**Hand-over after the visit to the rental firm**

They hire equipment to restaurants by the month and want a delivery robot: three open trays, a touch screen, no guide marks on the floor. It carries dishes from the kitchen to three tables in one trip. They would take 100 a year. Each unit meets new staff every few weeks, and gets shoved, kicked and overloaded.

What they need:

- 5 kg on each tray, 15 kg in all. Someone will put all 15 kg on the top one.
- Each tray takes a 360 mm platter and can be reached from both sides. Dishes on the lower two stand up to 230 mm high.
- 0.5 m/s. A 160 mm soup bowl, filled to 20 mm below its rim, must not spill in normal driving.
- Passes a 600 mm gap, turns on the spot in a 650 mm circle, and is at most 1200 mm tall.
- At most 40 kg, for two people to lift into a van.
- Ramps of 1 in 12 and 5 mm floor strips, laden or empty. It must stop by itself before a stair.
- An 8 hour shift on 24 V. Staff change the battery on site with one hex key.
- Anyone beside it can stop it by hand, and touching something at foot height stops it too. Stopped, it must not roll away on a ramp, yet one person must be able to wheel it off, even when it is switched off.
- It must not drive away while charging.
- A litre spilled on a tray of a standing robot stays there. Nothing spilled from above reaches the electronics.
- It survives 70 N on the screen, a 150 N slap on the stop control and a 300 N kick near the floor.
- The screen unit has a VESA 75 mount, so they can swap it.

We are a small equipment maker. We and our regular suppliers cover moulding, casting, welding, machining, sheet metal, tube work, plastics forming, extrusion, printing, woodwork and electronics.

The designer's answer:

**Grip, strips and the edge of a stair**

I aim for 30 kg, but adding up the pieces gives about 33 kg, so I calculate with 33 kg empty and 48 kg laden. On a 1 in 12 ramp the laden robot pulls back with 48 × 9.81 × sin 4.8° = 39 N. Rolling resistance at 2% adds 9 N. On 165 mm tyres that is 48 × 0.0825 / 2 = 2.0 N m a wheel, and starting uphill at 0.5 m/s², the limit on ramps, makes it 3.0 N m. A 6.5 inch hub motor gives 6 N m rated and turns at only 58 rpm at 0.5 m/s, so it needs no reducer. Each hub runs on two 6003 bearings, and its axle is 16 mm where it is clamped.

The driven axle goes through the middle of the round body. Set 150 mm behind the middle, it would make the front sweep a radius of about 400 mm, and the turning circle allows 325.

Casters must keep the tower upright, and they compete with the tyres for weight. On a rigid base, a strip under one caster can lift a tyre. Sprung wheels would follow the floor, but their springs press equally hard laden or empty, so grip would not grow with the load. I choose a rocker on each side: hub motor behind the pivot, front caster ahead of it. I estimate that the tyres then carry a third of the weight, about 104 N empty and 163 N laden. Climbing steadily needs a friction of at least 48 / 163 = 0.3. A start on the ramp at 0.5 m/s² needs more than 72 / 163 = 0.44, as weight also shifts to the rear casters; a full 1 m/s² would need more than 96 / 163 = 0.6, and only a dry floor gives that.

The pivot is 65 mm ahead of the axle and only 47 mm above the floor. With the trailing caster's contact 80 mm ahead of the pivot, thrust or braking shifts a tyre's load by 47 / 145, a third of the force. Each rocker is 10 mm aluminium plate on acetal bushes, and both share one 12 mm stainless shaft. A 40 N spring on each rocker's front holds the nose up when the robot brakes, with a damper inside it.

Each hub has a spring-applied 3 N m brake. The pair holds 2 × 3 / 0.0825 = 73 N against the ramp's 39 N. The brakes close when the driver loses its supply or its enable signal: the stop buttons cut the supply, bumper and stair sensors the enable. Those sensors look out under the bumper; the front ones meet the floor 176 mm ahead of the front casters, 145 mm at the worst slant. From 0.5 m/s the laden robot needs 0.25 × 48 / (2 × 73) = 82 mm, plus 50 mm for 100 ms of delay. The controller board carries a tilt sensor with a gyro, so that a start isn't taken for a slope; it sets the lower limits on ramps.

**A tower loaded from both sides**

Four posts near the body's edge would stand about 325 mm apart, too close for a 360 mm platter. One rear column would leave every tray cantilevered. Two flat uprights, front and rear, leave both sides open. They are one 6063 extrusion, 95 × 20 mm with three chambers, and the rear one's middle chamber carries the cables. A 2 mm wall holds only two and a half turns of M5 thread, so rivet nuts take the bolts and also set the tray heights.

At each level two 8 × 20 mm bars on edge span 448 mm between end plates. With 150 N in the middle, the worst section, at the tapped hole nearest the middle, sees under 20 MPa. At the floor's side edge, over that hole, the load puts 150 × (213 + 32) / 64 = 574 N on one bar: about 185 MPa, against 240 for 6061-T6. A laser-cut 4 mm carrier lies on the bars.

The trays are vacuum-formed ABS. At 300 a year one forming tool serves all three, and a router cuts the notches that differ. Pans below hide the structure and, on the upper levels, the lamps.

The screen stands on a bent neck of 3 mm steel. A 70 N push at its middle puts 70 × 217 = 15,200 N mm on the upper bolt row, where holes and cable window leave about 65 mm of width: 155 MPa, against 235 for S235. Stop buttons look out to both sides from the neck's cover, 938 mm up.

**Keeping soup out and the battery reachable**

The battery lies low in the middle, on a 3 mm steel base plate, with driver, computer and boards on a deck above. It slides out through a door at the back after four hex screws and two thumb screws.

The drum round all this is two vacuum-formed halves, so that either comes off with the tower standing. A lid laps over them on foam tape, and rubber sleeves seal the four risers that carry the tower. Cables enter through a hood whose mouth stops 5 mm short of the rear upright, so liquid running down the upright falls outside. Some of it then runs down the drum. There a printed wedge sheds it above the door, a printed hood covers the door's vents to 8 mm below them, and foam tape fills the 1.2 mm seams. Speakers and sonars are waterproof and bedded in sealant.

A rubber band on 3 mm foam surrounds the drum's foot, with a ribbon switch in the foam's window. Motor leads leave through the hollow axles and rise in a slack bow to the deck. While a button on the neck's back is held, a separate fused feed opens both brakes, past the main switch. The charger's plug bridges a third pin that stops the motor relay from closing.

Assembly runs upward: shaft and rockers on the base plate, battery cradle, finished deck, lid, lowest level, uprights, upper levels, neck, drum halves, and the battery and its door last. For deck service I take off the rear half, unplug the tower and draw its leads out of the hood, undo four screws under the bottom tray and lift tower and lid away.

**Against the visit note**

- Gap, circle, height: met as drawn. 509 mm wide for 600, about 580 mm swept by the screen's corners for 650, 1069 mm tall for 1200. The omni wheels that must replace the casters reach farther out: 40 mm wide, 100 mm off the centre line and with the centre of gravity up to 20 mm behind the middle, their corners lie √(120² + (231 + 20 + 37.5)²) = 312 mm out. Wall and bumper add 8 mm, which makes a circle of 641 mm, to be checked once the robot is weighed. To front and rear only the drum's foot may grow, below the door, or liquid from the rear upright would land on the lid; its width must stay within the 600 mm gap.
- Mass: about 33 kg by sum; to be weighed.
- Trays: met. The flat floor, about 410 mm at its narrowest, takes the 360 mm platter, with 258 mm clear above the lower two for dishes of 230. The screen overhangs the last 40 mm of the top floor.
- Tray load: bars met; carrier, plastic tray, full tower and an emergency stop with all 15 kg on top to be tested. I estimate 2 mm of sway at 70 N on the screen.
- Speed and ramp: motors and brakes meet them, though the stair limit below holds the robot to 0.3 m/s downhill. That misses the 0.5 asked for: the firm must say whether it will do, or the sensors must look farther ahead; grip on wet floors to be tested.
- Strips: to be tested. A 75 mm caster needs 0.58 of its load as push to mount 5 mm, so I rely on momentum. Downhill and near stairs the robot comes at 0.3 m/s, with only 0.09 / 0.25 = 36% of the energy, so strips must be tested at that speed too. Starting with a caster against the strip is doubtful. It must then back off and take a run. The omni wheels are as large as the casters, and must pass the same test.
- Stairs: to be tested; on a slippery floor the margin is gone. Where a ramp runs down to a stair, the laden robot would need 0.25 × 48 / (2 × 34) = 176 mm plus the delay's 50 from full speed. The tilt sensor and the map therefore hold it to 0.3 m/s downhill and near stairs: 0.09 × 48 / (2 × 34) = 64 mm plus 30, within the sensors' 145. Downhill that takes a friction of about 0.4; where a wet floor may give less, the map must close ramps that end at a stair. Drops under 27 mm are not seen.
- Soup: at 1 m/s² the surface rises 80 / 9.81 = 8 mm, perhaps 16 with slosh; to be tested. A ramp's tilt adds 80 / 12 = 7 mm, which at 1 m/s² would make 23 and spill it, so on ramps the limit is 0.5 m/s²: 8 + 7 = 15 mm. An emergency stop may still spill it.
- Shift: (360 − 36) Wh / 37 W = 8.8 h on estimated draw; to be tested. A battery that has lost 8% no longer lasts the shift, so it must be replaced by then or be larger.
- Battery change with one key, hand stop, touch stop, charger lock: provided; to be tested. The thin bumper senses a hit but absorbs little. The scanner must slow the robot near people; how far, a force test must show.
- Wheeling off: possible switched off, with a push of 9 N on the level and 48 N up the ramp when laden, but not with a fully flat battery. The robot therefore shuts down with 36 Wh left.
- Spills: a tray holds about 1.5 litres on a level floor, met. The path through the lid is sealed, to be tested. Liquid running down the drum would enter at the door's vents and top edge, the speaker grilles and the seams; hood, wedge, waterproof speakers and foam tape are there to keep it out, to be tested too. The weak spot is the hood's flat top: it lies 1.5 mm below the gap over the door and reaches as far out as the wedge, so drops off the wedge can gather there and creep in. If the test shows that, the wedge must reach farther out. The 0.5 mm gap round the door remains open to a splash from the side, until a rubber lip closes it. Screen and lamp boards aren't shown to stay dry and need the spill test too.
- Screen push: missed if it is steady. After backing, the rear casters touch the floor only 129 mm behind the middle, so even with its weight over the middle a push at the screen's top edge tips the laden robot at 48 × 9.81 × 0.129 / 1.07 = 57 N and the empty one at 39 N. Omni wheels, whose contact stays put, must replace the casters and touch the floor more than 70 × 1.07 / (33 × 9.81) = 0.231 m before and behind the centre of gravity; drum, stair sensors and tyre loads must be worked out again. The neck isn't shown to hold: at the screen's top edge it reaches about 212 MPa, a thin margin, and at a top corner twist makes that about 227, so it must be S355.
- Slap: to be tested. A steady 150 N would overturn the robot. If the slap tips it, the track must grow, and the drum with it, as far as the 600 mm gap allows.
- Kick: the two front tabs behind the bumper see about 95 MPa, a single side tab about 190, against 235; between tabs the ABS takes it, to be tested.
- VESA 75: met, with four M4 screws on a 75 mm square.

The weakness I like least is the nose. A steady forward push of roughly 33 N at the empty top tray lifts the rear casters, and a harder one nods the robot 4 degrees onto its buffers. Stiffer springs would cure that, but would take grip from the tyres. They must go in with the omni wheels, whose places load the tyres more; their force has to be worked out.

The model that follows still has the casters, the soft springs and the S235 neck. I won't release it before the omni wheels, the stiffer springs and the stronger neck are in.

design.py (build123d, millimetres) builds the pieces and their assembly, and ends with product, the parts list, where each made piece names the folder of its shop programs. Its other words: bodies: what moves as one, the first standing still; joins: how the copies of a body hold; joints: a tree, each at 0 in the pose drawn; stops: copies that meet at the end of a range; followers: pushed along until they touch; rolls: how it runs on the floor; springs: their two ends; cables: drawn only; order: each copy with the way it comes from, and how far; show: about six seconds of the product at work; along: threaded on before the wire is fixed; carries: the load of its use; yearly: how many are made in a year; spec: the ratings, loads, sizes and flows of such a product; drives: what moves each axis; tools: tool points with their payload. Part 1 of 4:

FILE: design.py
"""Restaurant delivery robot: a drum on two braked hub motors and four casters, three round trays between two uprights, a touch screen."""
import math

from build123d import *

# Drum and bumper
BODY_R = 250
DRUM_FOOT, LID_TOP = 30, 218
DRUM_DRAFT, DRUM_SHOULDER = 1, 12
DRUM_WALL = 3.3  # what an 8 mm sheet draws down to
SHELL_OPENING, SEAM_GAP, SEAM_ANGLES = 221, 1.2, (-92, 92)  # the drum's two shells meet at its sides, and draw off with the tower in place
LID_R, LID_T, SEAL_W, SEAL_T, SEAL_SQUEEZE = 232, 2, 6, 2, 0.6  # the lid laps over the shells on foam tape, so that spills run off outside
DRUM_TOP = LID_TOP - LID_T - SEAL_T + SEAL_SQUEEZE
BUMPER_Z, BUMPER_H, BUMPER_R = 47, 38, 254.5
BUMPER_T, BUMPER_ARC, CUSHION_T, BUMPER_HOLE = 2, 179.6, 3, 8  # each shell carries half the rubber band, bonded all along on a foam frame that gives at a touch; the drum's screws pass the holes
RIBBON_Z, RIBBON_W, RIBBON_T, RIBBON_ARC, RIBBON_LEAD = 45, 14, 2.3, 170, 10  # the contact strip under each half of the bumper, and the hole for its lead
RIBBON_END = RIBBON_ARC / 2 - 13  # where its lead leaves it, in degrees from its middle
PORT_Z = 152  # height of speakers and sonars
SPEAKER_ANGLES, SONAR_ANGLES = (-37, 37), (-60, 0, 60)  # from the front
GRILLE_D, GRILLE_T = 92, 0.8
GRILLE_HOLE, GRILLE_PITCH, GRILLE_FIELD = 3, 5, 72
SPEAKER_HOLE, SPEAKER_PCD, SPEAKER_RING_D, SPEAKER_SEAT = 80, 86, 100, 15
SONAR_D, SONAR_PITCH = 12, 20
SONAR_SEAT, SONAR_SCREWS = 12.5, 46
DOOR_W, DOOR_H, DOOR_T, DOOR_CORNER, DOOR_Z, DOOR_GAP = 200, 84, 3, 8, 131, 0.5
DOOR_SCREW_X, DOOR_SCREW_Y, BLOCK_SEAT, BLOCK_RELIEF = 91, 28, 12, 0.1
SWITCH_AT, FUSE_AT, CHARGE_FUSE_AT, SOCKET_AT = [(x, -16) for x in (-63, -21, 21, 63)]  # on the door
SWITCH_D, FUSE_D, SOCKET_D, STOP_D, RELEASE_D = 22, 16, 16, 22, 16  # panel threads
VENT_W, VENT_L, VENT_PITCH, VENTS, VENT_Y = 4, 24, 10, 13, 20
HOOD_W, HOOD_H, HOOD_OUT, HOOD_WALL, HOOD_EDGE = 140, 40, 8, 2, 4  # over the vents; its broad edges are bonded to the door
DRIP_Z, DRIP_H, DRIP_OUT, DRIP_ARC = 176, 8, 8, 54  # a wedge above the door, a little longer than the door is wide
DUCT_W, DUCT_H, DUCT_FRONT, DUCT_MOUTH, DUCT_WALL, DUCT_WINDOW, DUCT_Y = 54, 19, 184, 225, 1.5, (48, 30), 202  # mouth and window pass the tower's plug
DUCT_SCREWS, DUCT_BOSS, DUCT_COVER_T, GLAND_L, GLAND_FLANGE, GLAND_SQUEEZE = 65, 10, 2.5, 5, 1.5, 0.3  # a split rubber gland shuts the mouth round the leads
TOWER_LEADS = {"usb": (5, -7.3, -16, -7), "screen": (3, -3, -9.5, 2.5), "right stop": (3, 0.5, -4, 6), "release": (3, 4, 1.5, 9.5), "left stop": (3, 7.5, 7, 13),
               "middle lamp": (3, 12.5, 12.5, 16.5), "top lamp": (3, 18, 18, 20)}  # diameter, and x at its top, in the gland and at the deck
SLEEVE_D, SLEEVE_SQUEEZE = 21, 1.2  # rubber sleeves on the risers seal lid and pan, and hold the lid down
GLUE = 0.04  # bond line
DOOR_SINK = DRUM_WALL - DOOR_T

# Levels: a black pan under a white tray, with a carrier plate between them
LEVEL_PITCH, BAND_H = 290, 19
LEVELS = [238 + LEVEL_PITCH * k for k in range(3)]  # underside of each pan
TRAY_R, TRAY_H, TRAY_RIM, TRAY_FLOOR_R, TRAY_EDGE = 249, 21, 17, 224, 5
TRAY_WALL, TRAY_DRAFT, TRAY_SEAT = 2.6, 5, 8
TRAY_FLAT, TRAY_BLEND = 209, 80  # the rim runs on unbroken inside each upright
TRAY_SCREWS = (240, 340)
PAN_R, PAN_EDGE, PAN_DRAFT = 248, 5, 3
PAN_H, PAN_WALL, PAN_FLOOR = BAND_H - 0.8, 2.2, 2
CARRIER_T, CARRIER_R, CARRIER_RING, CARRIER_SPINE, CARRIER_ARM, CARRIER_CORNER = 4, 222, 196, 84, 30, 15
CARRIER_TOP = BAND_H + TRAY_SEAT
TRAY_Z = BAND_H + 0.06  # the side of a tray that the tool doesn't form stands a little proud
CARRIER_BANDS, CARRIER_SLOTS, CARRIER_SLOT_W = [(-CARRIER_ARM / 2, CARRIER_ARM / 2)], [(-210, -125), (-95, -15), (15, 95), (125, 210)], 44  # from and to along y
BOTTOM_RING, BOTTOM_BANDS, BOTTOM_SLOTS = 186, [(-122, -62), (140, BODY_R)], [(-210, -125), (-60, 140)]  # the lowest carrier bears the tower
RAIL_X, RAIL_W, RAIL_H, RAIL_SCREWS, RAIL_END_SCREWS, RAIL_THREAD = 32, 8, 20, (-200, -70, 70, 200), 11, 12  # two bars on edge tie the uprights together at each level
BRACKET_L, BRACKET_T, BRACKET_BACK, BRACKET_BOLTS, BRACKET_END = 84, 6, 13, (20, 42), 51  # heights from the rails' middle
CARRIER_UNDER = CARRIER_TOP - CARRIER_T
RAIL_Z = CARRIER_UNDER - RAIL_H / 2
BOLT_HEIGHTS = [level + RAIL_Z + way * z for level, way in zip(LEVELS, (1, -1, -1)) for z in BRACKET_BOLTS]  # the lowest brackets point up
LAMP_L, LAMP_W, LAMP_SCREWS, LAMP_DROP, LAMP_PLUG = 280, 20, (-110, 0, 110), 10, 134
WINDOW_L, WINDOW_W, DIFFUSER_T, DIFFUSER_LAP, LEAD_HOLE = 290, 30, 2, 8, 12  # a lamp's plug passes the hole; a slit grommet then closes it
LEAD_DROP = 3.5  # of that hole from the rails' middle, so that the upright's rim is whole under its cap

# Uprights: one aluminium profile of three chambers, with rivet nuts that set the levels' heights
UPRIGHT_W, UPRIGHT_L, UPRIGHT_FLAT = 95, 596.5, 68
CAP_T, CAP_PLUG, CAP_PLAY = 1.5, 6, 0.25  # a cap, bedded in sealant, shuts the top of each upright against spills
UPRIGHT_T, UPRIGHT_SIDE, UPRIGHT_WALL = 20, 15.5, 2
UPRIGHT_Y, UPRIGHT_Z = BODY_R - UPRIGHT_T, LEVELS[0] + 0.5
CABLE_WAY, BOLT_X, RIVET_NUT_D, RIVET_NUT_HEAD, RIVET_NUT_L = 48, 32, 7, 8, 10
NOTCH_GAP, NOTCH_CORNER = 0.5, 3
NOTCH_Y, BRACKET_NOTCH_Y = UPRIGHT_Y - NOTCH_GAP, UPRIGHT_Y - BRACKET_T - NOTCH_GAP
RAIL_L = 2 * (UPRIGHT_Y - BRACKET_T)
STRIP_W, STRIP_T, STRIP_Z = 60, 2, LEVELS[0] + BAND_H
STRIP_L = LEVELS[2] - STRIP_Z

# Neck and screen
SCREEN_W, SCREEN_H, SCREEN_CORNER, SCREEN_CHIN, SCREEN_TILT = 266, 174, 6, 11, 25
SCREEN_Y, SCREEN_Z, SCREEN_T = 224, 981, 22  # middle of its back
PICTURE_W, PICTURE_H, GLASS_RIM = 223, 125, 1.2
GLASS_T, LCD_W, LCD_H, LCD_T, CASE_WALL, CASE_LEDGE = 1.5, 235, 143, 5, 2.5, 7
VESA, SCREEN_LEAD_HOLE, SCREEN_COLLAR = 75, 24, 28  # VESA 75, M4
NECK_W = 100
NECK_T, NECK_FOOT, NECK_LEAN, NECK_BELOW, NECK_ABOVE = 3, 722, 45, 56, 67
NECK_BOLTS, NECK_BOLT_Z, NECK_ACCESS, NECK_WINDOW = (36, 36), 755, 10.5, (22, 40)
COVER_T, COVER_DEPTH, COVER_SCREWS, COVER_SCREW_Z = 1.5, 13, (72, 90), 785
STOP_AT = (238, 938)  # y and z: a stop button looks out to each side, level with the screen's edge
HOUSING_D, HOUSING_L, HOUSING_WALL, HOUSING_TOP, HOUSING_EAR, HOUSING_SCREWS = 39, 63, 3, 4, 12, 56
RELEASE_Z, RELEASE_L = 935, 20  # the button on the neck's back that holds the brakes open while the robot is wheeled
CLIP_HEIGHTS = (805, 860)
REAR_STRIP_L = NECK_FOOT - 1 - STRIP_Z

# Chassis
CASTER_H, CASTER_WHEEL, CASTER_TRAIL, CASTER_PLATE, CASTER_HOLES, CASTER_PLATE_T = 89, 75, 22, 50, 38, 2.5
FRONT_CASTER, REAR_CASTER, CASTER_OPENING = (70, -167), (100, 151), (60, 72)  # the front pair rides on the swing arms
CASTERS = [(side * x, y) for x, y in (FRONT_CASTER, REAR_CASTER) for side in (1, -1)]
BASE_T, BASE_R, BASE_WINDOW, BASE_GAP = 3, 238, (100, 150), 3
TAB_ROOT, TAB_W, TAB_FOOT, TAB_SCREW_Z, TAB_LEAN, TAB_ANGLES = 44, 20, 52, 59, 3, (-7, 7, 60, 120, 173, 187, 240, 300)
BASE_TOP = CASTER_H + BASE_T
POSTS = [(-100, -96), (100, -96), (-86, 192), (86, 192)]  # beside the arms' pivots and the rear casters
POST_D, POST_L, POST_THREAD, STUD_L, RISER_FLATS, RISER_FLATS_Z, RISER_FLATS_L = 16, 76, 16, 15, 14, 20, 14
DECK_T, DECK_CORNERS = 3, [(55, -216), (158, -122), (158, 168), (112, 208), (44, 208), (44, 180)]  # its +x half
DECK_TOP = BASE_TOP + POST_L + DECK_T
RISER_L = LEVELS[0] + CARRIER_UNDER - DECK_TOP
RISER_D, RISER_STEP = 13, LID_TOP - LID_T - DECK_TOP  # the lid rests on the step
# Step sensors look out under the bumper and meet the floor 176 ahead of the front casters (145 at the worst slant) and 90 behind the rear ones.
# A step closes the brakes: with 100 ms of delay they stop the laden robot in 130 from 500 mm/s, and in 25 from the reversing speed
FLOOR_EYES = {"front": (0, -210, 0), "left": (148, -148, 45), "right": (-148, -148, -45), "left rear": (176, 118, 155), "right rear": (-176, 118, -155)}  # x, y and heading from the front
EYE_Z, EYE_DIP, EYE_D, EYE_L, EYE_NOSE = 40.5, 20, 12, 36, 16
EYE_TRIP = 180  # the range at which they switch: a ramp's crest passes, a drop as deep as the floor clearance doesn't
EYE_BRACKET_W, EYE_FOOT, EYE_TOE, EYE_SCREWS = 28, 14, 12, [(-7, 4), (7, 4)]
EYE_LEADS = [(0, -182), (170, -112), (-170, -112), (150, 106), (-150, 106)]  # where their leads rise through the base plate
BATTERY, BATTERY_PLAY = (150, 200, 70), 1  # it slides freely in its cradle
CRADLE_T, CRADLE_L, CRADLE_FOOT, CRADLE_SCREWS = 1.5, 140, 17, (172, 60)
STOP_W, STOP_H, STOP_FOOT, STOP_SCREWS, STOP_SCREW_Y = 70, 30, 20, 44, 113  # the battery's front stop
KEEPER_T, KEEPER_SCREW_Y, PAD_T, PAD_SQUEEZE = 3, 176, 3, 1  # the battery's rear clamp, with thumb screws just inside the door

# Drive: each swing arm is a sprung and damped rocker with a 6.5 inch hub motor behind its pivot and a caster before it; the tyres bear a third of the weight, laden or empty
WHEEL_D, TYRE_W, TRACK, RIM_D = 165, 45, 380, 130
AXLE_D, AXLE_FLAT, AXLE_OUT, AXLE_BORE = 16, 6.5, 72, 9
AXLE_Z = WHEEL_D / 2
TRAVEL_SPEED, REVERSE_SPEED = 500, 150  # mm a second, the limits set in the driver, which also keeps starts and stops to 1 m/s2, or 0.5 on ramps; downhill and near stairs the controller allows 300; it turns on the spot, and backs only to get clear
PIVOT_Y, PIVOT_Z = -65, 47  # low, so that thrust changes a tyre's load by a third of itself at most
ARM_X, ARM_W, ARM_T, ARM_TAIL, ARM_KNEE, ARM_TOE, ARM_CORNER = 140, 40, 10, 55, -100, 56, 8
PACKER_T = 15  # under the arm at axle and caster, so that it clears the base plate
ARM_Z = CASTER_H + PACKER_T
CLAMP_L, CLAMP_H, CLAMP_GAP, CLAMP_SCREWS = 50, 25, 1, (22, 28)
PIVOT_W, HANGER_W, PIVOT_L, PIVOT_FOOT, PIVOT_SCREWS, PIVOT_THREAD, PIVOT_PLAY = 30, 20, 40, 14, 26, 18, 0.2
SHAFT_D, SHAFT_THREAD, SHAFT_WASHER = 12, 14, (18, 6.4, 1.6)
BUSH_D, BUSH_L, BUSH_FLANGE, BUSH_FLANGE_T = 16, 12, 20, 1.5
PIVOT_X = ARM_X - ARM_W / 2 + PIVOT_W / 2
HANGER_X = PIVOT_X - (PIVOT_W + HANGER_W) / 2 - BUSH_FLANGE_T - PIVOT_PLAY
SHAFT_L = 2 * (PIVOT_X + BUSH_FLANGE_T + PIVOT_PLAY) + PIVOT_W
BUFFER_D, BUFFER_T, BUFFER_X = 19, 4, 110
ARM_RISE, ARM_DROP = 5.6, 4  # the wheel mounts a 10 mm strip, or follows a dip of 7 mm
# A spring between the deck and each arm's front holds the body's nose up with 40 N, so that a stop on the brakes doesn't lift the rear casters; a damper stands inside it
SPRING_AT, SPRING_D, SPRING_WIRE, SPRING_COILS, SPRING_FREE = (112, -130), 30, 2.5, 4.5, 61.5  # 4.2 N/mm
SEAT_T, SEAT_BOSS, SEAT_PIN_D, SEAT_PIN_L = 2, 4, 8, 8
DAMPER_D, DAMPER_L, DAMPER_BELOW, DAMPER_ROD, DAMPER_TRAVEL, DAMPER_NUT = 14, 58, 38, 5, (-6.5, 5.5), (21, 7)
# Dowels m6 in reamed holes set the wheels' toe: two from each arm into its pivot block, two into its axle clamp, and one from each hanger into the base plate, about which it lines up with the shaft
DOWEL_D, DOWEL_DRILL, DOWEL_DEPTH = 4, 3.8, 9
DOWEL_SLIP = 4.1  # the dowels are pressed into block and clamp, and the arm slips over them
BLOCK_DOWELS, CLAMP_DOWELS, HANGER_DOWELS = [(-9, 0), (9, 0)], [(0, -19), (0, 19)], [(0, 0)]

# On the deck
BOARD_T, BOARD_CORNER, BOARD_LIFT, BOARD_MARGIN = 1.6, 2, 10, 5
BOARD_Z = DECK_TOP - DECK_T + BOARD_LIFT
CONTROLLER, CONTROLLER_AT = (130, 70), (0, -98)
POWER, POWER_AT = (100, 80), (100, 108)
STANDBY, STANDBY_AT = (70, 56), (118, 31)
DRIVER, DRIVER_AT, DRIVER_SCREWS = (150, 97, 31), (0, 2), (140, 76)
COMPUTER, COMPUTER_AT, COMPUTER_SCREWS = (112, 104, 34), (-84, 120), (126, 80)
RELAY_AT, MOTOR_LEAD_AT, GROMMET_HOLE, LEAD_SLOT = (70, 168), (112, -18), 16, 8  # a motor's lead goes in sideways, with its plugs on
TOWER_SOCKET, SHELL_SOCKET, RIBBON_SOCKET, COUPLER_AT = (11, 172), (150, -62), (-150, 20), (-7, 168)  # at the deck's edges, where the tower and both shells are plugged in
PLUG_W, RIBBON_PLUG_W, PLUG_L, PLUG_H, PLUG_EAR, COUPLER = 22, 12, 16, 11, 23, (12, 40, 9)
SCANNER_Y, SCANNER_W, SCANNER_H, SCANNER_LIFT, SCANNER_SCREWS, SCANNER_D, SCANNER_HOLE = -185, 56, 51, 14, 43, 52, 58
SCANNER_FOOT, SCANNER_FEET = 48, (83, 36)

# JST sockets on the boards, by what plugs in
POWER_SOCKETS = {"tower": (-24, 33), "coil": (10, 33), "supply": (30, 32), "computer": (-32, -33), "controller": (0, -33)}
CONTROLLER_SOCKETS = {"power": (43, 28), "usb": (-46, 28), "audio": (-28, 28), "driver": (0, -28), "shell": (35, -28), "front eye": (-22, -28), "left eye": (54, -6), "right eye": (-44, -28),
                      "left rear eye": (54, 8), "right rear eye": (-54, 5), "rear bumper": (-54, 17), "pilot": (12, 28)}
STANDBY_SOCKETS = {"pack": (14, 21), "inlet": (-12, 21), "release": (26, 0), "brake output": (-27, 0), "right brake": (-16, -21), "left brake": (-2, -21), "charger": (14, -21)}

# Cargo
BOX, BOX_Y, BOX_TURN = (285, 200, 105), -30, -7

# Holes for screws and for press-in nuts and standoffs
CLEAR = {2.5: 2.9, 3: 3.4, 4: 4.5, 5: 5.5, 6: 6.6}
PITCH = {2.5: 0.45, 3: 0.5, 4: 0.7, 5: 0.8, 6: 1, 8: 1.25}
SUNK_HEAD = {3: 6.72, 4: 8.96, 5: 11.2}
CLINCH_HOLE = {4: 5.4, 5: 6.4}
STANDOFF_HOLE = {3: 4.2, 4: 7.1}
PANEL_NUTS = {22: (27, 4), 16: (19, 3), 12: (17, 4)}  # across flats, high
PILOT, INSERT_D = 2.3, 5

UP = (Align.CENTER, Align.CENTER, Align.MIN)
DOWN = (Align.CENTER, Align.CENTER, Align.MAX)


def sin(degrees):
    return math.sin(math.radians(degrees))


def cos(degrees):
    return math.cos(math.radians(degrees))


def tan(degrees):
    return math.tan(math.radians(degrees))


def corners(size, at=(0, 0)):
    """The four corners of a hole pattern."""
    return [(at[0] + i * size[0] / 2, at[1] + j * size[1] / 2) for j in (-1, 1) for i in (-1, 1)]


def board_holes(size, at=(0, 0)):
    return corners([side - 2 * BOARD_MARGIN for side in size], at)


def drum_r(z):
    return BODY_R - (z - DRUM_FOOT) * tan(DRUM_DRAFT)


def on_drum(angle, z):
    """The plane that touches the drum at this angle from the front: its z points out, its y up."""
    out = Vector(sin(angle), -cos(angle), 0)
    return Plane(out * drum_r(z) + Vector(0, 0, z), x_dir=(cos(angle), sin(angle), 0), z_dir=out + Vector(0, 0, tan(DRUM_DRAFT)))


def on_door(along, up, depth=0):
    """The plane that touches the door's outside, so far along it and up from its middle."""
    r = drum_r(DOOR_Z)
    turn = math.degrees(along / (r - DOOR_T / 2))
    return Plane((r * sin(turn), up, r * cos(turn) - r), x_dir=(cos(turn), 0, -sin(turn)), z_dir=(sin(turn), 0, cos(turn))).offset(-DOOR_SINK - depth)


def formed_section(points, radius, wall):
    """Half the section of a formed shell: the wall lies to the right of the line through the points."""
    with BuildSketch(Plane.XZ) as section:
        with BuildLine():
            FilletPolyline(*points, radius=radius)
            offset(amount=wall, side=Side.RIGHT)
        make_face()
    return section.sketch


def bent_section(plane, points, t):
    """The section of bent sheet along its middle line; the inner radius is one thickness."""
    with BuildSketch(plane) as section:
        with BuildLine():
            FilletPolyline(*points, radius=1.5 * t)
        trace(line_width=t)
    return section.sketch


def turned_section(*points):
    """Half the section of a round piece, as (radius, height) corners."""
    with BuildSketch(Plane.XZ) as section:
        with BuildLine():
            Polyline(*points, close=True)
        make_face()
    return section.sketch


def tapped_section(d, depth):
    """Half the section of a blind tapped hole below z = 0: the thread, and the drill's run on past it."""
    core, deep = (d - PITCH[d]) / 2, depth + 3 * PITCH[d]
    return turned_section((0, 0), (d / 2, 0), (d / 2, -depth), (core, -depth), (core, -deep), (0, -deep - core / tan(59)))


def dowel_section():
    """Half the section of a blind reamed hole below z = 0; the dowel stops on the step to the drill's run."""
    r, core, deep = DOWEL_D / 2, DOWEL_DRILL / 2, DOWEL_DEPTH + 2
    return turned_section((0, 0), (r + 0.3, 0), (r, -0.3), (r, -DOWEL_DEPTH), (core, -DOWEL_DEPTH), (core, -deep), (0, -deep - core / tan(59)))


def drum_curve(z, depth, inner=None):
    """For fittings on the drum: its section, so deep under the outside; a ring if an inner depth is given."""
    with BuildSketch(Plane.XZ) as section:
        with Locations((0, -drum_r(z))):
            Circle(drum_r(z) - depth)
            if inner is not None:
                Circle(drum_r(z) - inner, mode=Mode.SUBTRACT)
    return section.sketch


SCREEN = Plane((0, SCREEN_Y, SCREEN_Z), x_dir=(1, 0, 0), z_dir=(0, -cos(SCREEN_TILT), sin(SCREEN_TILT)))
DOOR = on_drum(180, DOOR_Z)
DRUM_LINE = [(0, DRUM_TOP), (drum_r(DRUM_TOP), DRUM_TOP), (BODY_R, DRUM_FOOT)]
TRAY_FLOOR = TRAY_SEAT + TRAY_WALL
TRAY_SLOPE = math.degrees(math.atan2(TRAY_H - TRAY_FLOOR, TRAY_R - TRAY_RIM - TRAY_FLOOR_R))
PAN_LINE = [(PAN_R, PAN_H), (PAN_R - PAN_H * tan(PAN_DRAFT), PAN_FLOOR - PAN_WALL), (0, PAN_FLOOR - PAN_WALL)]


# ---- Drum


SEAM_SCREWS = [on_drum(angle, PORT_Z).location * Pos(0, side * DOOR_SCREW_Y) for angle in SEAM_ANGLES for side in (-1, 1)]
RIBBON_LEADS = [on_drum(RIBBON_END + turn, RIBBON_Z).location for turn in (0, 180)]
FRONT_TABS, REAR_TABS = ([angle for angle in TAB_ANGLES if side * cos(angle) > 0] for side in (1, -1))


def shell_blank(side, tabs):
    """Half the drum, on this side of y = 0, with a flange under the lid."""
    with BuildPart() as shell:
        revolve(formed_section(DRUM_LINE, DRUM_SHOULDER, DRUM_WALL), Axis.Z)
        Cylinder(SHELL_OPENING, DRUM_TOP, align=UP, mode=Mode.SUBTRACT)
        split(bisect_by=Plane((0, side * SEAM_GAP / 2, 0), z_dir=(0, side, 0)))
        with Locations(*[on_drum(angle, TAB_SCREW_Z) for angle in tabs]):
            CounterSinkHole(CLEAR[3] / 2, SUNK_HEAD[3] / 2, 6, counter_sink_angle=90)
    return shell.part


def make_front_shell():
    with BuildPart() as shell:
        add(shell_blank(-1, FRONT_TABS))
        with BuildSketch(*[on_drum(angle, PORT_Z) for angle in SPEAKER_ANGLES]):
            Circle(SPEAKER_HOLE / 2)
        extrude(amount=10, both=True, mode=Mode.SUBTRACT)
        with BuildSketch(*[on_drum(angle, PORT_Z) for angle in SONAR_ANGLES]):
            with GridLocations(0, SONAR_PITCH, 1, 2):
                Circle(SONAR_D / 2 + 0.25)
        extrude(amount=10, both=True, mode=Mode.SUBTRACT)
        with Locations(RIBBON_LEADS[0]):
            Hole(RIBBON_LEAD / 2, 6)
    return shell.part


def make_rear_shell():
    with BuildPart() as shell:
        add(shell_blank(1, REAR_TABS))
        with BuildSketch(DOOR):
            RectangleRounded(DOOR_W, DOOR_H, DOOR_CORNER)
        extrude(amount=30, both=True, mode=Mode.SUBTRACT)
        with Locations(*SEAM_SCREWS):
            Hole(CLEAR[4] / 2, 6)
        with Locations(RIBBON_LEADS[1]):
            Hole(RIBBON_LEAD / 2, 6)
    return shell.part


def make_drum_lid():
    with BuildPart() as lid:
        with BuildSketch():
            Circle(LID_R)
            with Locations(POSTS):
                Circle(RISER_D / 2 + 0.5, mode=Mode.SUBTRACT)
            with Locations((0, SCANNER_Y)):
                Circle(SCANNER_HOLE / 2, mode=Mode.SUBTRACT)
            with Locations((0, DUCT_Y)):
                RectangleRounded(*DUCT_WINDOW, 4, mode=Mode.SUBTRACT)
        extrude(amount=LID_T)
    return lid.part


def make_lid_seal():
    return make_ring(2 * LID_R - 2, 2 * (LID_R - SEAL_W) - 2, SEAL_T)


def make_seam_seal():
    """Foam tape on the front shell's edge, as the rear shell squeezes it in the seam."""
    with BuildPart() as seal:
        extrude(formed_section(DRUM_LINE, DRUM_SHOULDER, DRUM_WALL), SEAM_GAP / 2, both=True)
        Cylinder(SHELL_OPENING, DRUM_TOP, align=UP, mode=Mode.SUBTRACT)
        with Locations((0, 0, DRUM_TOP - SEAL_SQUEEZE)):
            Cylinder(LID_R - 1, SEAL_T, align=UP, mode=Mode.SUBTRACT)  # the lid's own tape presses on it here
    return seal.part


def make_drip_rail():
    """A wedge that sheds what runs down the drum, as it would stand at the front."""
    low, high = ((drum_r(z) + GLUE, z) for z in (DRIP_Z, DRIP_Z + DRIP_H))
    edge = low[0] + DRIP_OUT
    with BuildPart() as rail:
        revolve(Rot(0, 0, -90 - DRIP_ARC / 2) * turned_section(low, (edge, DRIP_Z), (edge, DRIP_Z + 1.5), (high[0] + 1, high[1]), high), Axis.Z, DRIP_ARC)
    return rail.part


def make_riser_sleeve():
    return make_ring(SLEEVE_D, RISER_D - 1, LEVELS[0] + PAN_FLOOR - PAN_WALL - LID_TOP + SLEEVE_SQUEEZE)


BUMPER_INNER, BUMPER_TOP = BUMPER_R - BUMPER_T, BUMPER_Z + BUMPER_H / 2
CUSHION_H, CUSHION_WINDOW = BUMPER_TOP - DRUM_FOOT, (RIBBON_W + 1, RIBBON_ARC + 1)  # high, and degrees round
CUSHION_Z = DRUM_FOOT + CUSHION_H / 2


def band_section(inner, t, height, arc, up=0):
    """Where a band about the y axis starts, whose middle looks along z."""
    with BuildSketch(Plane.YZ.rotated((0, -arc / 2, 0))) as section:
        with Locations((up, inner + t / 2)):
            Rectangle(height, t)
    return section.sketch


def make_band(inner, t, height, z):
    """Half a hoop whose middle stands at this height, with the holes for a shell's four screws."""
    with BuildPart() as band:
        revolve(band_section(inner, t, height, BUMPER_ARC), Axis.Y, BUMPER_ARC)
        with Locations([Rot(0, angle, 0) * Pos(0, TAB_SCREW_Z - z, inner + t) for angle in FRONT_TABS]):
            Hole(BUMPER_HOLE / 2, 2 * t)
    return band.part


def make_bumper():
    return make_band(BUMPER_INNER, BUMPER_T, BUMPER_H, BUMPER_Z)


def make_bumper_cushion():
    """Foam with adhesive on both faces; the ribbon switch lies in its window."""
    with BuildPart() as cushion:
        add(make_band(BUMPER_INNER - CUSHION_T, CUSHION_T, CUSHION_H, CUSHION_Z))
        revolve(band_section(BUMPER_INNER - 2 * CUSHION_T, 3 * CUSHION_T, *CUSHION_WINDOW, RIBBON_Z - CUSHION_Z), Axis.Y, CUSHION_WINDOW[1], mode=Mode.SUBTRACT)
    return cushion.part


def make_bumper_switch():
    """A ribbon that closes wherever it is pressed; it lies on a shell."""
    low, high = ((drum_r(z) + GLUE, z) for z in (RIBBON_Z - RIBBON_W / 2, RIBBON_Z + RIBBON_W / 2))
    with BuildPart() as ribbon:
        revolve(Rot(0, 0, -90 - RIBBON_ARC / 2) * turned_section(low, (low[0] + RIBBON_T, low[1]), (high[0] + RIBBON_T, high[1]), high), Axis.Z, RIBBON_ARC)
    return ribbon.part


def grille_holes():
    rows = [((i + j % 2 / 2) * GRILLE_PITCH, j * GRILLE_PITCH * sin(60)) for j in range(-9, 10) for i in range(-9, 10)]
    return [(x, y) for x, y in rows if math.hypot(x, y) <= (GRILLE_FIELD - GRILLE_HOLE) / 2]


def make_speaker_grille():
    with BuildPart() as grille:
        extrude(drum_curve(PORT_Z, -GLUE - GRILLE_T, -GLUE), GRILLE_D, both=True)
        with BuildSketch():
            Circle(GRILLE_D / 2)
            with Locations(grille_holes()):
                Circle(GRILLE_HOLE / 2, mode=Mode.SUBTRACT)
        extrude(amount=10, both=True, mode=Mode.INTERSECT)
    return grille.part


# ---- Levels and uprights


def upright_notches(start):
    """Where the uprights pass through trays and pans, from this distance outward."""
    with BuildSketch() as notches:
        with PolarLocations(start + UPRIGHT_T, 2, start_angle=90):
            RectangleRounded(2 * UPRIGHT_T, UPRIGHT_W + 2 * NOTCH_GAP, NOTCH_CORNER)
    return notches.sketch


def tray_body(wall=0, foot=0):
    """All that lies under a tray's face, or so deep behind it, down to this height."""
    top, floor, skirt = TRAY_H - wall, TRAY_FLOOR - wall, TRAY_R - wall / cos(TRAY_DRAFT)
    wider = wall * tan(TRAY_SLOPE / 2)
    with BuildPart() as body:
        revolve(turned_section((0, foot), (skirt - foot * tan(TRAY_DRAFT), foot), (skirt - top * tan(TRAY_DRAFT), top), (0, top)), Axis.Z)
        with BuildSketch(Plane.XY.offset(floor)) as well:
            Circle(TRAY_FLOOR_R + wider)
            Rectangle(2 * TRAY_R, 2 * (TRAY_FLAT + wider), mode=Mode.INTERSECT)
            fillet(well.vertices().filter_by(lambda v: abs(v.Y) > 1), TRAY_BLEND + wider)
        extrude(amount=TRAY_H, taper=TRAY_SLOPE - 90, mode=Mode.SUBTRACT)
        fillet(body.edges().filter_by_position(Axis.Z, floor - 0.1, floor + 0.1), TRAY_EDGE + wall)
        fillet(body.edges().filter_by_position(Axis.Z, top - 0.1, top + 0.1), TRAY_EDGE - wall)
    return body.part


def make_top_tray():
    with BuildPart() as tray:
        add(tray_body())
        add(tray_body(TRAY_WALL, -1), mode=Mode.SUBTRACT)
        with Locations(corners(TRAY_SCREWS)):
            Hole(CLEAR[4] / 2)
    return tray.part


def make_middle_tray():
    with BuildPart() as tray:
        add(make_top_tray())
        extrude(upright_notches(NOTCH_Y), 2 * TRAY_H, both=True, mode=Mode.SUBTRACT)
    return tray.part


def make_bottom_tray():
    with BuildPart() as tray:
        add(make_top_tray())
        extrude(upright_notches(BRACKET_NOTCH_Y), 2 * TRAY_H, both=True, mode=Mode.SUBTRACT)
    return tray.part


def pan_blank():
    with BuildPart() as pan:
        revolve(formed_section(PAN_LINE, PAN_EDGE, PAN_WALL), Axis.Z)
        extrude(upright_notches(BRACKET_NOTCH_Y), 2 * PAN_H, both=True, mode=Mode.SUBTRACT)
        with Locations(corners(TRAY_SCREWS)):
            Hole(CLEAR[4] / 2)
    return pan.part


def make_lamp_pan():
    with BuildPart() as pan:
        add(pan_blank())
        with BuildSketch():
            SlotOverall(WINDOW_L, WINDOW_W, rotation=90)
        extrude(amount=PAN_H, both=True, mode=Mode.SUBTRACT)
    return pan.part


def make_bottom_pan():
    with BuildPart() as pan:
        add(pan_blank())
        with Locations(POSTS):
            Hole(RISER_D / 2 + 1)
    return pan.part


def upright_section():
    """The inner face lies on y = 0; the middle chamber is the cable way."""
    half, wall = UPRIGHT_W / 2, UPRIGHT_WALL
    with BuildSketch() as outline:
        Polygon((-half, 0), (half, 0), (half, UPRIGHT_SIDE), (UPRIGHT_FLAT / 2, UPRIGHT_T), (-UPRIGHT_FLAT / 2, UPRIGHT_T), (-half, UPRIGHT_SIDE), align=None)
        fillet(outline.vertices().group_by(Axis.Y)[-1], 12)
        fillet(outline.vertices().filter_by(lambda v: abs(v.X) > half - 0.1), 2.5)
    with BuildSketch() as voids:
        offset(outline.sketch, -wall)
        with GridLocations(CABLE_WAY + wall, 0, 2, 1):
            Rectangle(wall, 2 * UPRIGHT_T, mode=Mode.SUBTRACT)
    with BuildSketch() as section:
        add(outline.sketch)
        add(voids.sketch, mode=Mode.SUBTRACT)
    return section.sketch


RIVET_NUTS = [(x, z - UPRIGHT_Z) for z in BOLT_HEIGHTS for x in (-BOLT_X, BOLT_X)]
LEAD_HEIGHTS = [level + RAIL_Z - LEAD_DROP for level in LEVELS[1:]]


def make_front_upright():
    with BuildPart() as upright:
        extrude(upright_section(), UPRIGHT_L)
        with Locations(Plane.XZ), Locations(RIVET_NUTS):
            CounterSinkHole(RIVET_NUT_D / 2, RIVET_NUT_HEAD / 2, UPRIGHT_T / 2, counter_sink_angle=90)
    return upright.part


def make_rear_upright():
    with BuildPart() as upright:
        add(make_front_upright())
        with BuildSketch(Plane.XZ):
            with Locations(corners(NECK_BOLTS, (0, NECK_BOLT_Z - UPRIGHT_Z))):
                Circle(CLEAR[5] / 2)
        extrude(amount=-UPRIGHT_T, mode=Mode.SUBTRACT)
        with BuildSketch(Plane.XZ):
            with Locations([(0, z - UPRIGHT_Z) for z in LEAD_HEIGHTS]):
                Circle(LEAD_HOLE / 2)
            with Locations(corners(NECK_BOLTS, (0, NECK_BOLT_Z - UPRIGHT_Z))):
                Circle(NECK_ACCESS / 2)  # the screws' heads pass, and bear on the outer wall
        extrude(amount=-UPRIGHT_T / 2, mode=Mode.SUBTRACT)
        with BuildSketch(Plane.XZ.offset(-UPRIGHT_T)):
            with Locations((0, NECK_BOLT_Z - UPRIGHT_Z)):
                RectangleRounded(*NECK_WINDOW, 5)
        extrude(amount=UPRIGHT_T / 2, mode=Mode.SUBTRACT)
    return upright.part


def make_upright_cap():
    """Lies on the upright's end at z = 0; a plug in each side chamber locates it."""
    section = upright_section().faces()[0]
    with BuildPart() as cap:
        extrude(Face(section.outer_wire()), CAP_T, dir=(0, 0, 1))
        with BuildSketch():
            add([Face(chamber) for chamber in section.inner_wires().sort_by(Axis.X)[::2]])
            offset(amount=-CAP_PLAY)
        extrude(amount=-CAP_PLUG)
    return cap.part


def make_strip(length):
    with BuildPart() as strip:
        with BuildSketch():
            RectangleRounded(STRIP_W, length, 1)
        extrude(amount=STRIP_T)
    return strip.part


def make_front_strip():
    return make_strip(STRIP_L)


def make_rear_strip():
    return make_strip(REAR_STRIP_L)


# ---- Neck and screen


def neck_line(behind):
    """The neck's corners as (y, z), so far behind its front face: up, forward over the tray, and back along the screen."""
    knee, top = (SCREEN.from_local_coords((0, along, -behind)) for along in (-NECK_BELOW, NECK_ABOVE))
    front_knee = SCREEN.from_local_coords((0, -NECK_BELOW, 0))
    heel_z = front_knee.Z - (BODY_R - front_knee.Y) / tan(NECK_LEAN) + behind * tan(NECK_LEAN / 2)
    knee += SCREEN.y_dir * behind * tan((NECK_LEAN + SCREEN_TILT) / 2)
    return [(BODY_R + behind, NECK_FOOT), (BODY_R + behind, heel_z), (knee.Y, knee.Z), (top.Y, top.Z)]


def make_neck():
    with BuildPart() as neck:
        extrude(bent_section(Plane.YZ, neck_line(NECK_T / 2), NECK_T), NECK_W / 2, both=True)
        with BuildSketch(Plane.XZ.offset(-BODY_R)):
            with Locations((0, NECK_BOLT_Z)):
                RectangleRounded(*NECK_WINDOW, 5)
            with Locations(corners(NECK_BOLTS, (0, NECK_BOLT_Z))):
                Circle(CLINCH_HOLE[5] / 2)
            with Locations(corners(COVER_SCREWS, (0, COVER_SCREW_Z))):
                Circle(STANDOFF_HOLE[4] / 2)
        extrude(amount=-NECK_T, mode=Mode.SUBTRACT)
        with BuildSketch(SCREEN):
            Circle(SCREEN_COLLAR / 2 + 0.5)
            with GridLocations(VESA, VESA, 2, 2):
                Circle(CLEAR[4] / 2)
        extrude(amount=-NECK_T, mode=Mode.SUBTRACT)
    return neck.part


COVER_Y = BODY_R + COVER_DEPTH  # inside of the cover's back
COVER_TOP = neck_line(NECK_T)[-1][1]
COVER_ENDS = (NECK_FOOT + 2 * COVER_T, COVER_TOP - 2 * COVER_T)  # of its flat back and its cheeks
HOUSING_HOLES = [(0, side * HOUSING_SCREWS / 2) for side in (-1, 1)]
COVER_HOLES = [(corners(COVER_SCREWS, (0, COVER_SCREW_Z)), CLEAR[4]), ([(0, RELEASE_Z)], RELEASE_D + 0.3)]


def cheek_outline():
    """A cheek of the neck cover as (y, z), from its bend forward to the neck, with the holes for a stop button's housing and lead."""
    foot, heel, knee, top = neck_line(NECK_T + GLUE)
    low, high = COVER_ENDS
    with BuildSketch() as cheek:
        Polygon((COVER_Y - COVER_T, low), (COVER_Y - COVER_T, high), (top[0] - (top[1] - high) * tan(SCREEN_TILT), high), knee, heel, (foot[0], low), align=None)
        fillet(cheek.vertices().sort_by(Axis.X)[0], 2 * NECK_T)
        with Locations(STOP_AT):
            Circle(LEAD_HOLE / 2, mode=Mode.SUBTRACT)
            with Locations(HOUSING_HOLES):
                Circle(CLINCH_HOLE[4] / 2, mode=Mode.SUBTRACT)
    return cheek.sketch


def make_neck_cover():
    t, back, side = COVER_T, COVER_Y + COVER_T / 2, (NECK_W - COVER_T) / 2
    low, high = COVER_ENDS
    lips = [(BODY_R + NECK_T + GLUE, NECK_FOOT + t / 2), (back, NECK_FOOT + t / 2), (back, COVER_TOP - t / 2), (neck_line(NECK_T + GLUE)[-1][0], COVER_TOP - t / 2)]
    with BuildPart() as cover:
        extrude(bent_section(Plane.XY.offset(low), [(-side, COVER_Y - 2 * t), (-side, back), (side, back), (side, COVER_Y - 2 * t)], t), high - low, dir=(0, 0, 1))
        extrude(bent_section(Plane.YZ, lips, t), NECK_W / 2 - 2 * t, both=True)
        with BuildSketch(Plane.YZ.offset(-side), Plane.YZ.offset(side)):
            add(cheek_outline())
        extrude(amount=t / 2, both=True)
        with BuildSketch(Plane.XZ.offset(-back)):
            for places, d in COVER_HOLES:
                with Locations(places):
                    Circle(d / 2)
        extrude(amount=t, both=True, mode=Mode.SUBTRACT)
    return cover.part


def make_stop_housing():
    """A cup that stands on a cheek of the neck cover at z = 0; a hexagon in its end holds the button's nut."""
    across, high = PANEL_NUTS[STOP_D]
    with BuildPart() as housing:
        with BuildSketch():
            SlotCenterToCenter(HOUSING_SCREWS, HOUSING_EAR, rotation=90)
            with Locations(HOUSING_HOLES):
                Circle(CLEAR[4] / 2, mode=Mode.SUBTRACT)
        extrude(amount=HOUSING_WALL)
        Cylinder(HOUSING_D / 2, HOUSING_L, align=UP)
        fillet(housing.edges().group_by(Axis.Z)[-1], 2)
        Cylinder(HOUSING_D / 2 - HOUSING_WALL, HOUSING_L - HOUSING_TOP - high, align=UP, mode=Mode.SUBTRACT)
        with BuildSketch(Plane.XY.offset(HOUSING_L - HOUSING_TOP)):
            RegularPolygon(across / 2 + 0.3, 6, major_radius=False)
        extrude(amount=-high, mode=Mode.SUBTRACT)
        Hole(STOP_D / 2 + 0.15)
    return housing.part


GLASS_W, GLASS_H = SCREEN_W - 2 * GLASS_RIM, SCREEN_H - SCREEN_CHIN - GLASS_RIM
GLASS_Y = (SCREEN_CHIN - GLASS_RIM) / 2


def make_screen_case():
    with BuildPart() as case:
        with BuildSketch():
            RectangleRounded(SCREEN_W, SCREEN_H, SCREEN_CORNER)
        extrude(amount=SCREEN_T)
        fillet(case.edges().group_by(Axis.Z)[0], 5)
        with BuildSketch(Plane.XY.offset(CASE_WALL)):
            RectangleRounded(SCREEN_W - 2 * CASE_WALL, SCREEN_H - 2 * CASE_WALL, SCREEN_CORNER - CASE_WALL)
        room = extrude(amount=SCREEN_T - GLASS_T - 2 * CASE_WALL, mode=Mode.PRIVATE)
        add(room.fillet(CASE_WALL, room.edges().group_by(Axis.Z)[0]), mode=Mode.SUBTRACT)
        with Locations((0, GLASS_Y, SCREEN_T)):
            Box(GLASS_W - 2 * CASE_LEDGE, GLASS_H - 2 * CASE_LEDGE, SCREEN_T / 2, align=DOWN, mode=Mode.SUBTRACT)
        with BuildSketch(Plane.XY.offset(SCREEN_T)):
            with Locations((0, GLASS_Y)):
                RectangleRounded(GLASS_W, GLASS_H, SCREEN_CORNER - GLASS_RIM)
        extrude(amount=-GLASS_T, mode=Mode.SUBTRACT)
        with GridLocations(VESA, VESA, 2, 2):
            Cylinder(6, 10, align=UP)
            Hole(INSERT_D / 2)
        Cylinder(SCREEN_COLLAR / 2, NECK_T + 1, align=DOWN)  # centres the case on the neck, and keeps the cables off its edge
        Hole(SCREEN_LEAD_HOLE / 2)
    return case.part


def make_display_bezel():
    with BuildPart() as bezel:
        with BuildSketch():
            RectangleRounded(GLASS_W - 1, GLASS_H - 1, SCREEN_CORNER - GLASS_RIM - 0.5)
            Rectangle(PICTURE_W + 2.4, PICTURE_H + 2.4, mode=Mode.SUBTRACT)
        extrude(amount=GLASS_T)
    return bezel.part


def make_display():
    with BuildPart() as display:
        Box(PICTURE_W, PICTURE_H, GLASS_T, align=UP)
        Box(LCD_W, LCD_H, LCD_T, align=DOWN)
    return display.part


def make_meal_box():
    with BuildPart() as box:
        Box(BOX[0] - 2, BOX[1] - 2, BOX[2], align=UP)
        with Locations((0, 0, BOX[2])):
            Box(BOX[0], BOX[1], 10, align=DOWN)
        with Locations((0, 0, 1)):
            Box(BOX[0] - 4, BOX[1] - 4, BOX[2] - 2, align=UP, mode=Mode.SUBTRACT)
    return box.part


# ---- Inside the levels


def carrier_outline(ring, bands, slots):
    """A ring, a spine over the rails with slots between them, and bands across."""
    with BuildSketch() as windows:
        Circle(ring)
        Rectangle(CARRIER_SPINE, 2 * BODY_R, mode=Mode.SUBTRACT)
        for start, end in bands:
            with Locations((0, (start + end) / 2)):
                Rectangle(2 * BODY_R, end - start, mode=Mode.SUBTRACT)
        fillet(windows.vertices(), CARRIER_CORNER)
    with BuildSketch() as outline:
        Circle(CARRIER_R)
        RectangleRounded(BRACKET_L, 2 * BRACKET_NOTCH_Y, 3)
        add(windows.sketch, mode=Mode.SUBTRACT)
        for start, end in slots:
            with Locations((0, (start + end) / 2)):
                RectangleRounded(CARRIER_SLOT_W, end - start, 8, mode=Mode.SUBTRACT)
    return outline.sketch


CARRIER_SCREWS = [(side * RAIL_X, y) for side in (-1, 1) for y in RAIL_SCREWS]
BRACKET_RAIL_HOLES = corners((2 * RAIL_X, RAIL_END_SCREWS))
BRACKET_BOLT_HOLES = [(x, z) for z in BRACKET_BOLTS for x in (-BOLT_X, BOLT_X)]


def make_carrier():
    with BuildPart() as carrier:
        extrude(carrier_outline(CARRIER_RING, CARRIER_BANDS, CARRIER_SLOTS), -CARRIER_T)
        with Locations(corners(TRAY_SCREWS)):
            Hole(STANDOFF_HOLE[4] / 2)
        with Locations([(0, y) for y in LAMP_SCREWS]):
            Hole(STANDOFF_HOLE[3] / 2)
        with Locations(CARRIER_SCREWS):
            CounterSinkHole(CLEAR[4] / 2, SUNK_HEAD[4] / 2, counter_sink_angle=90)
    return carrier.part


def make_bottom_carrier():
    with BuildPart() as carrier:
        extrude(carrier_outline(BOTTOM_RING, BOTTOM_BANDS, BOTTOM_SLOTS), -CARRIER_T)
        with Locations(corners(TRAY_SCREWS)):
            Hole(STANDOFF_HOLE[4] / 2)
        with Locations(CARRIER_SCREWS):
            CounterSinkHole(CLEAR[4] / 2, SUNK_HEAD[4] / 2, counter_sink_angle=90)
        with Locations(POSTS):
            CounterSinkHole(CLEAR[5] / 2, SUNK_HEAD[5] / 2, counter_sink_angle=90)
    return carrier.part


RAIL_TAPS = [Plane((0, y, RAIL_H / 2), z_dir=(0, 0, 1)) for y in RAIL_SCREWS] + [Plane((0, side * RAIL_L / 2, way * RAIL_END_SCREWS / 2), z_dir=(0, side, 0)) for side in (-1, 1) for way in (-1, 1)]


def make_rail():
    with BuildPart() as rail:
        Box(RAIL_W, RAIL_L, RAIL_H)
        for mouth in RAIL_TAPS:
            revolve(mouth * tapped_section(4, RAIL_THREAD), Axis(mouth.origin, mouth.z_dir), mode=Mode.SUBTRACT)
    return rail.part


def bracket_outline():
    with BuildSketch() as outline:
        with Locations((0, (BRACKET_END - BRACKET_BACK) / 2)):
            RectangleRounded(BRACKET_L, BRACKET_END + BRACKET_BACK, 4)
        with Locations((0, LEAD_DROP)):
            Circle(LEAD_HOLE / 2, mode=Mode.SUBTRACT)
    return outline.sketch


def make_tray_bracket():
    """An end plate: it lies on the upright at z = 0, and on the rails' ends with its other face. All its screws are flush, so the trays lift out past them."""
    with BuildPart() as bracket:
        extrude(bracket_outline(), BRACKET_T)
        with Locations([Pos(x, y) * Rot(180, 0, 0) for x, y in BRACKET_RAIL_HOLES]):
            CounterSinkHole(CLEAR[4] / 2, SUNK_HEAD[4] / 2, counter_sink_angle=90)
        with Locations([(x, y, BRACKET_T) for x, y in BRACKET_BOLT_HOLES]):
            CounterSinkHole(CLEAR[5] / 2, SUNK_HEAD[5] / 2, counter_sink_angle=90)
    return bracket.part

def make_diffuser():
    with BuildPart() as diffuser:
        with BuildSketch():
            SlotOverall(WINDOW_L + 2 * DIFFUSER_LAP, WINDOW_W + 2 * DIFFUSER_LAP, rotation=90)
        extrude(amount=DIFFUSER_T)
    return diffuser.part


def make_board(size, holes):
    with BuildPart() as board:
        with BuildSketch():
            RectangleRounded(*size, BOARD_CORNER)
            with Locations(holes):
                Circle(1.6, mode=Mode.SUBTRACT)
        extrude(amount=BOARD_T)
    return board.part


def make_lamp_board():
    return make_board((LAMP_L, LAMP_W), [(x, 0) for x in LAMP_SCREWS])


def make_controller_board():
    return make_board(CONTROLLER, board_holes(CONTROLLER))


def make_power_board():
    return make_board(POWER, board_holes(POWER))


def make_standby_board():
    return make_board(STANDBY, board_holes(STANDBY))


# ---- Fittings of the drum, each built on the plane that touches the drum


def make_speaker_ring():
    with BuildPart() as ring:
        with Locations((0, 0, -SPEAKER_SEAT)):
            Cylinder(SPEAKER_RING_D / 2, SPEAKER_SEAT, align=UP)
        extrude(drum_curve(PORT_Z, DRUM_WALL + GLUE), SPEAKER_RING_D, both=True, mode=Mode.INTERSECT)
        with Locations((0, 0, -SPEAKER_SEAT)):
            Cylinder(SPEAKER_HOLE / 2 - 0.4, SPEAKER_SEAT, align=UP)
        extrude(drum_curve(PORT_Z, 0.6), SPEAKER_RING_D, both=True, mode=Mode.INTERSECT)
        Hole(GRILLE_FIELD / 2)
        with Locations((0, 0, -SPEAKER_SEAT)):
            with PolarLocations(SPEAKER_PCD / 2, 4, start_angle=45):
                Cylinder(PILOT / 2, 8, align=UP, mode=Mode.SUBTRACT)
    return ring.part


def make_sonar_holder():
    with BuildPart() as holder:
        with BuildSketch(Plane.XY.offset(-SONAR_SEAT)):
            RectangleRounded(28, SONAR_SCREWS + 10, 4)
            with GridLocations(0, SONAR_PITCH, 1, 2):
                Circle(SONAR_D / 2 + 0.25, mode=Mode.SUBTRACT)
        extrude(amount=SONAR_SEAT)
        extrude(drum_curve(PORT_Z, DRUM_WALL + GLUE), SONAR_SCREWS, both=True, mode=Mode.INTERSECT)
        with Locations([(0, side * SONAR_SCREWS / 2, -SONAR_SEAT) for side in (-1, 1)]):
            Cylinder(PILOT / 2, 8, align=UP, mode=Mode.SUBTRACT)
    return holder.part


def make_screw_block():
    """Cemented behind a shell's edge, with two inserts for the screws of the door or of the other shell."""
    with BuildPart() as block:
        with BuildSketch(Plane.XY.offset(-BLOCK_SEAT)):
            with Locations((8, 0)):
                RectangleRounded(32, 2 * DOOR_SCREW_Y + 16, 3)
        extrude(amount=BLOCK_SEAT)
        extrude(drum_curve(DOOR_Z, DRUM_WALL + GLUE), DOOR_H, both=True, mode=Mode.INTERSECT)
        with BuildSketch(Plane.XZ):  # a little lower where the other panel slides on
            add(Plane.XZ.to_local_coords(drum_curve(DOOR_Z, 0, DRUM_WALL + BLOCK_RELIEF)))
            with Locations((DOOR_W / 2 - DOOR_SCREW_X - DOOR_GAP, 0)):
                Rectangle(2 * BLOCK_SEAT, 2 * BLOCK_SEAT, align=(Align.MAX, Align.CENTER), mode=Mode.INTERSECT)
        extrude(amount=DOOR_H, both=True, mode=Mode.SUBTRACT)
        with GridLocations(0, 2 * DOOR_SCREW_Y, 1, 2):
            Hole(INSERT_D / 2)
    return block.part


DOOR_FITTINGS = [(SWITCH_AT, SWITCH_D), (FUSE_AT, FUSE_D), (CHARGE_FUSE_AT, FUSE_D), (SOCKET_AT, SOCKET_D)]
DOOR_SCREWS = corners((2 * DOOR_SCREW_X, 2 * DOOR_SCREW_Y))
DOOR_VENTS = [(VENT_PITCH * (k - (VENTS - 1) / 2), VENT_Y) for k in range(VENTS)]
DOOR_ARC = 2 * math.degrees(math.asin((DOOR_W / 2 - DOOR_GAP) / drum_r(DOOR_Z)))
DOOR_FLAT = math.radians(DOOR_ARC) * (drum_r(DOOR_Z) - DOOR_T / 2)


def make_door():
    with BuildPart() as door:
        extrude(drum_curve(DOOR_Z, DOOR_SINK, DOOR_SINK + DOOR_T), DOOR_H / 2 - DOOR_GAP, both=True)
        with BuildSketch(Plane.XZ):
            with Locations((0, -drum_r(DOOR_Z))):
                Polygon((0, 0), *[(side * 2 * BODY_R * tan(DOOR_ARC / 2), 2 * BODY_R) for side in (1, -1)], align=None)
        extrude(amount=DOOR_H, both=True, mode=Mode.INTERSECT)
        fillet(door.edges().filter_by(lambda edge: edge.length < 2 * DOOR_T), DOOR_CORNER)
        for at, d in DOOR_FITTINGS:
            with Locations(on_door(*at)):
                Hole(d / 2 + 0.15)
        with Locations(*[on_door(*at) for at in DOOR_SCREWS]):
            Hole(CLEAR[4] / 2)
        with BuildSketch(*[on_door(*at) for at in DOOR_VENTS]):
            SlotOverall(VENT_L, VENT_W, rotation=90)
        extrude(amount=-2 * DOOR_T, mode=Mode.SUBTRACT)
    return door.part


def make_vent_hood():
    """Lies on the door over its vents, and is open below."""
    with BuildPart() as hood:
        extrude(drum_curve(DOOR_Z, -HOOD_OUT, DOOR_SINK - GLUE), DOOR_H, both=True)
        with BuildSketch():
            with Locations((0, VENT_Y)):
                Rectangle(HOOD_W, HOOD_H)
        extrude(amount=DOOR_H, both=True, mode=Mode.INTERSECT)
        with BuildSketch(Plane.XZ.offset(HOOD_EDGE - VENT_Y - HOOD_H / 2)):
            add(Plane.XZ.to_local_coords(drum_curve(DOOR_Z, HOOD_WALL - HOOD_OUT, DRUM_WALL)))
            Rectangle(HOOD_W - 2 * HOOD_EDGE, DOOR_H, mode=Mode.INTERSECT)
        extrude(amount=DOOR_H, mode=Mode.SUBTRACT)
    return hood.part


DUCT_CLAMP = DUCT_MOUTH + GLAND_FLANGE - GLAND_SQUEEZE  # where the cover meets the duct's bosses
DUCT_Z = LID_TOP + DUCT_H / 2
DUCT_HOLES = [(side * DUCT_SCREWS / 2, 0) for side in (-1, 1)]


def make_cable_duct():
    """A hood that is bedded on the lid over its window. Its mouth looks aft and ends short of the rear upright, so what comes down the upright falls outside the drum."""
    with BuildPart() as duct:
        for wall, mode in ((0, Mode.ADD), (DUCT_WALL, Mode.SUBTRACT)):
            with BuildSketch(Plane.XY.offset(wall)) as plan:
                with Locations((0, DUCT_MOUTH - DUCT_Y)):
                    Rectangle(DUCT_W - 2 * wall, DUCT_MOUTH - DUCT_FRONT - wall, align=(Align.CENTER, Align.MAX))
                fillet(plan.vertices().group_by(Axis.Y)[0], 4 - wall)
            extrude(amount=DUCT_H - 2 * wall, mode=mode)
            with BuildSketch(Plane.XY.offset(wall)):
                RectangleRounded(*[side - 0.6 - 2 * wall for side in DUCT_WINDOW], 4 - wall)
            extrude(amount=-LID_T - wall, mode=mode)
        with BuildSketch(Plane.XZ.offset(DUCT_Y - DUCT_CLAMP)):
            with Locations((0, DUCT_H / 2)), Locations(DUCT_HOLES):
                RectangleRounded(DUCT_BOSS, DUCT_BOSS, 2)
                Circle(PILOT / 2, mode=Mode.SUBTRACT)
        extrude(amount=DUCT_BOSS)
        with Locations([(side * DUCT_W / 2, DUCT_CLAMP - DUCT_Y - DUCT_BOSS, DUCT_H / 2) for side in (-1, 1)]):
            Box(2 * DUCT_WALL, DUCT_BOSS - GLAND_FLANGE, DUCT_BOSS - 4, align=(Align.CENTER, Align.MIN, Align.CENTER))  # joins each boss to the wall
    return duct.part


def make_duct_cover():
    """Presses the gland home and hides the leads under the upright; it is open below, to drain. Its face is z = 0."""
    wall, depth, height = DUCT_COVER_T, BODY_R - UPRIGHT_WALL - DUCT_CLAMP, DUCT_H - 2
    with BuildPart() as cover:
        with BuildSketch():
            RectangleRounded(DUCT_SCREWS + DUCT_BOSS, height, 2)
            with Locations(DUCT_HOLES):
                Circle(CLEAR[3] / 2, mode=Mode.SUBTRACT)
        extrude(amount=wall)
        Box(DUCT_W, height, depth, align=UP)
        fillet(cover.edges().filter_by(Axis.Y).group_by(Axis.Z)[-1], 3)
        Box(DUCT_W - 2 * wall, height, depth - wall, align=UP, mode=Mode.SUBTRACT)
    return cover.part


def make_duct_gland():
    """Its flange lies on the duct's mouth at z = 0."""
    with BuildPart() as gland:
        Box(DUCT_W, DUCT_H - 1, GLAND_FLANGE, align=UP)
        Box(*[side - 2 * DUCT_WALL + 2 * GLAND_SQUEEZE for side in (DUCT_W, DUCT_H)], GLAND_L, align=DOWN)
        for d, _, x, _ in TOWER_LEADS.values():
            with Locations((x, 0)):
                Hole(d / 2)
    return gland.part


# ---- Chassis


def buffer_reach(angle):
    """How far from its pivot an arm that has swung so far meets a buffer's top."""
    return (ARM_Z - PIVOT_Z - (BASE_TOP + BUFFER_T - PIVOT_Z) * cos(angle)) / sin(angle) - BUFFER_D / 2


TAB_R = drum_r(TAB_SCREW_Z) - DRUM_WALL - 0.45  # outer face of a tab at its screw
TAB_TAPER = -2 * BASE_T  # a tab narrows from here down
BUFFERS = [(side * x, y) for x, y in ((ARM_X, PIVOT_Y + buffer_reach(ARM_DROP)), (BUFFER_X, PIVOT_Y - buffer_reach(ARM_RISE))) for side in (1, -1)]
HANGER_SCREWS, ARM_SCREWS = ([(side * x, PIVOT_Y + way * PIVOT_SCREWS / 2) for side in (1, -1) for way in (-1, 1)] for x in (HANGER_X, PIVOT_X))
CASTER_SCREWS = [at for caster in CASTERS for at in corners((CASTER_HOLES, CASTER_HOLES), caster)]
KEEPER_HOLES = [(side * STOP_SCREWS / 2, KEEPER_SCREW_Y) for side in (-1, 1)]
CRADLE_HOLES = corners(CRADLE_SCREWS) + [(side * STOP_SCREWS / 2, -STOP_SCREW_Y) for side in (-1, 1)]
EYE_PLACES = [Pos(x, y, CASTER_H) * Rot(0, 0, heading) for x, y, heading in FLOOR_EYES.values()]
EYE_HOLES = [tuple((place * Pos(at)).position)[:2] for place in EYE_PLACES for at in EYE_SCREWS]
HANGERS = [(side * HANGER_X, PIVOT_Y) for side in (1, -1)]
BASE_HOLES = [(CASTER_SCREWS[8:], CLEAR[5]), (POSTS + HANGER_SCREWS, CLEAR[6]), (CRADLE_HOLES + KEEPER_HOLES, CLINCH_HOLE[4]), (EYE_HOLES, CLEAR[4]), (EYE_LEADS, GROMMET_HOLE)]
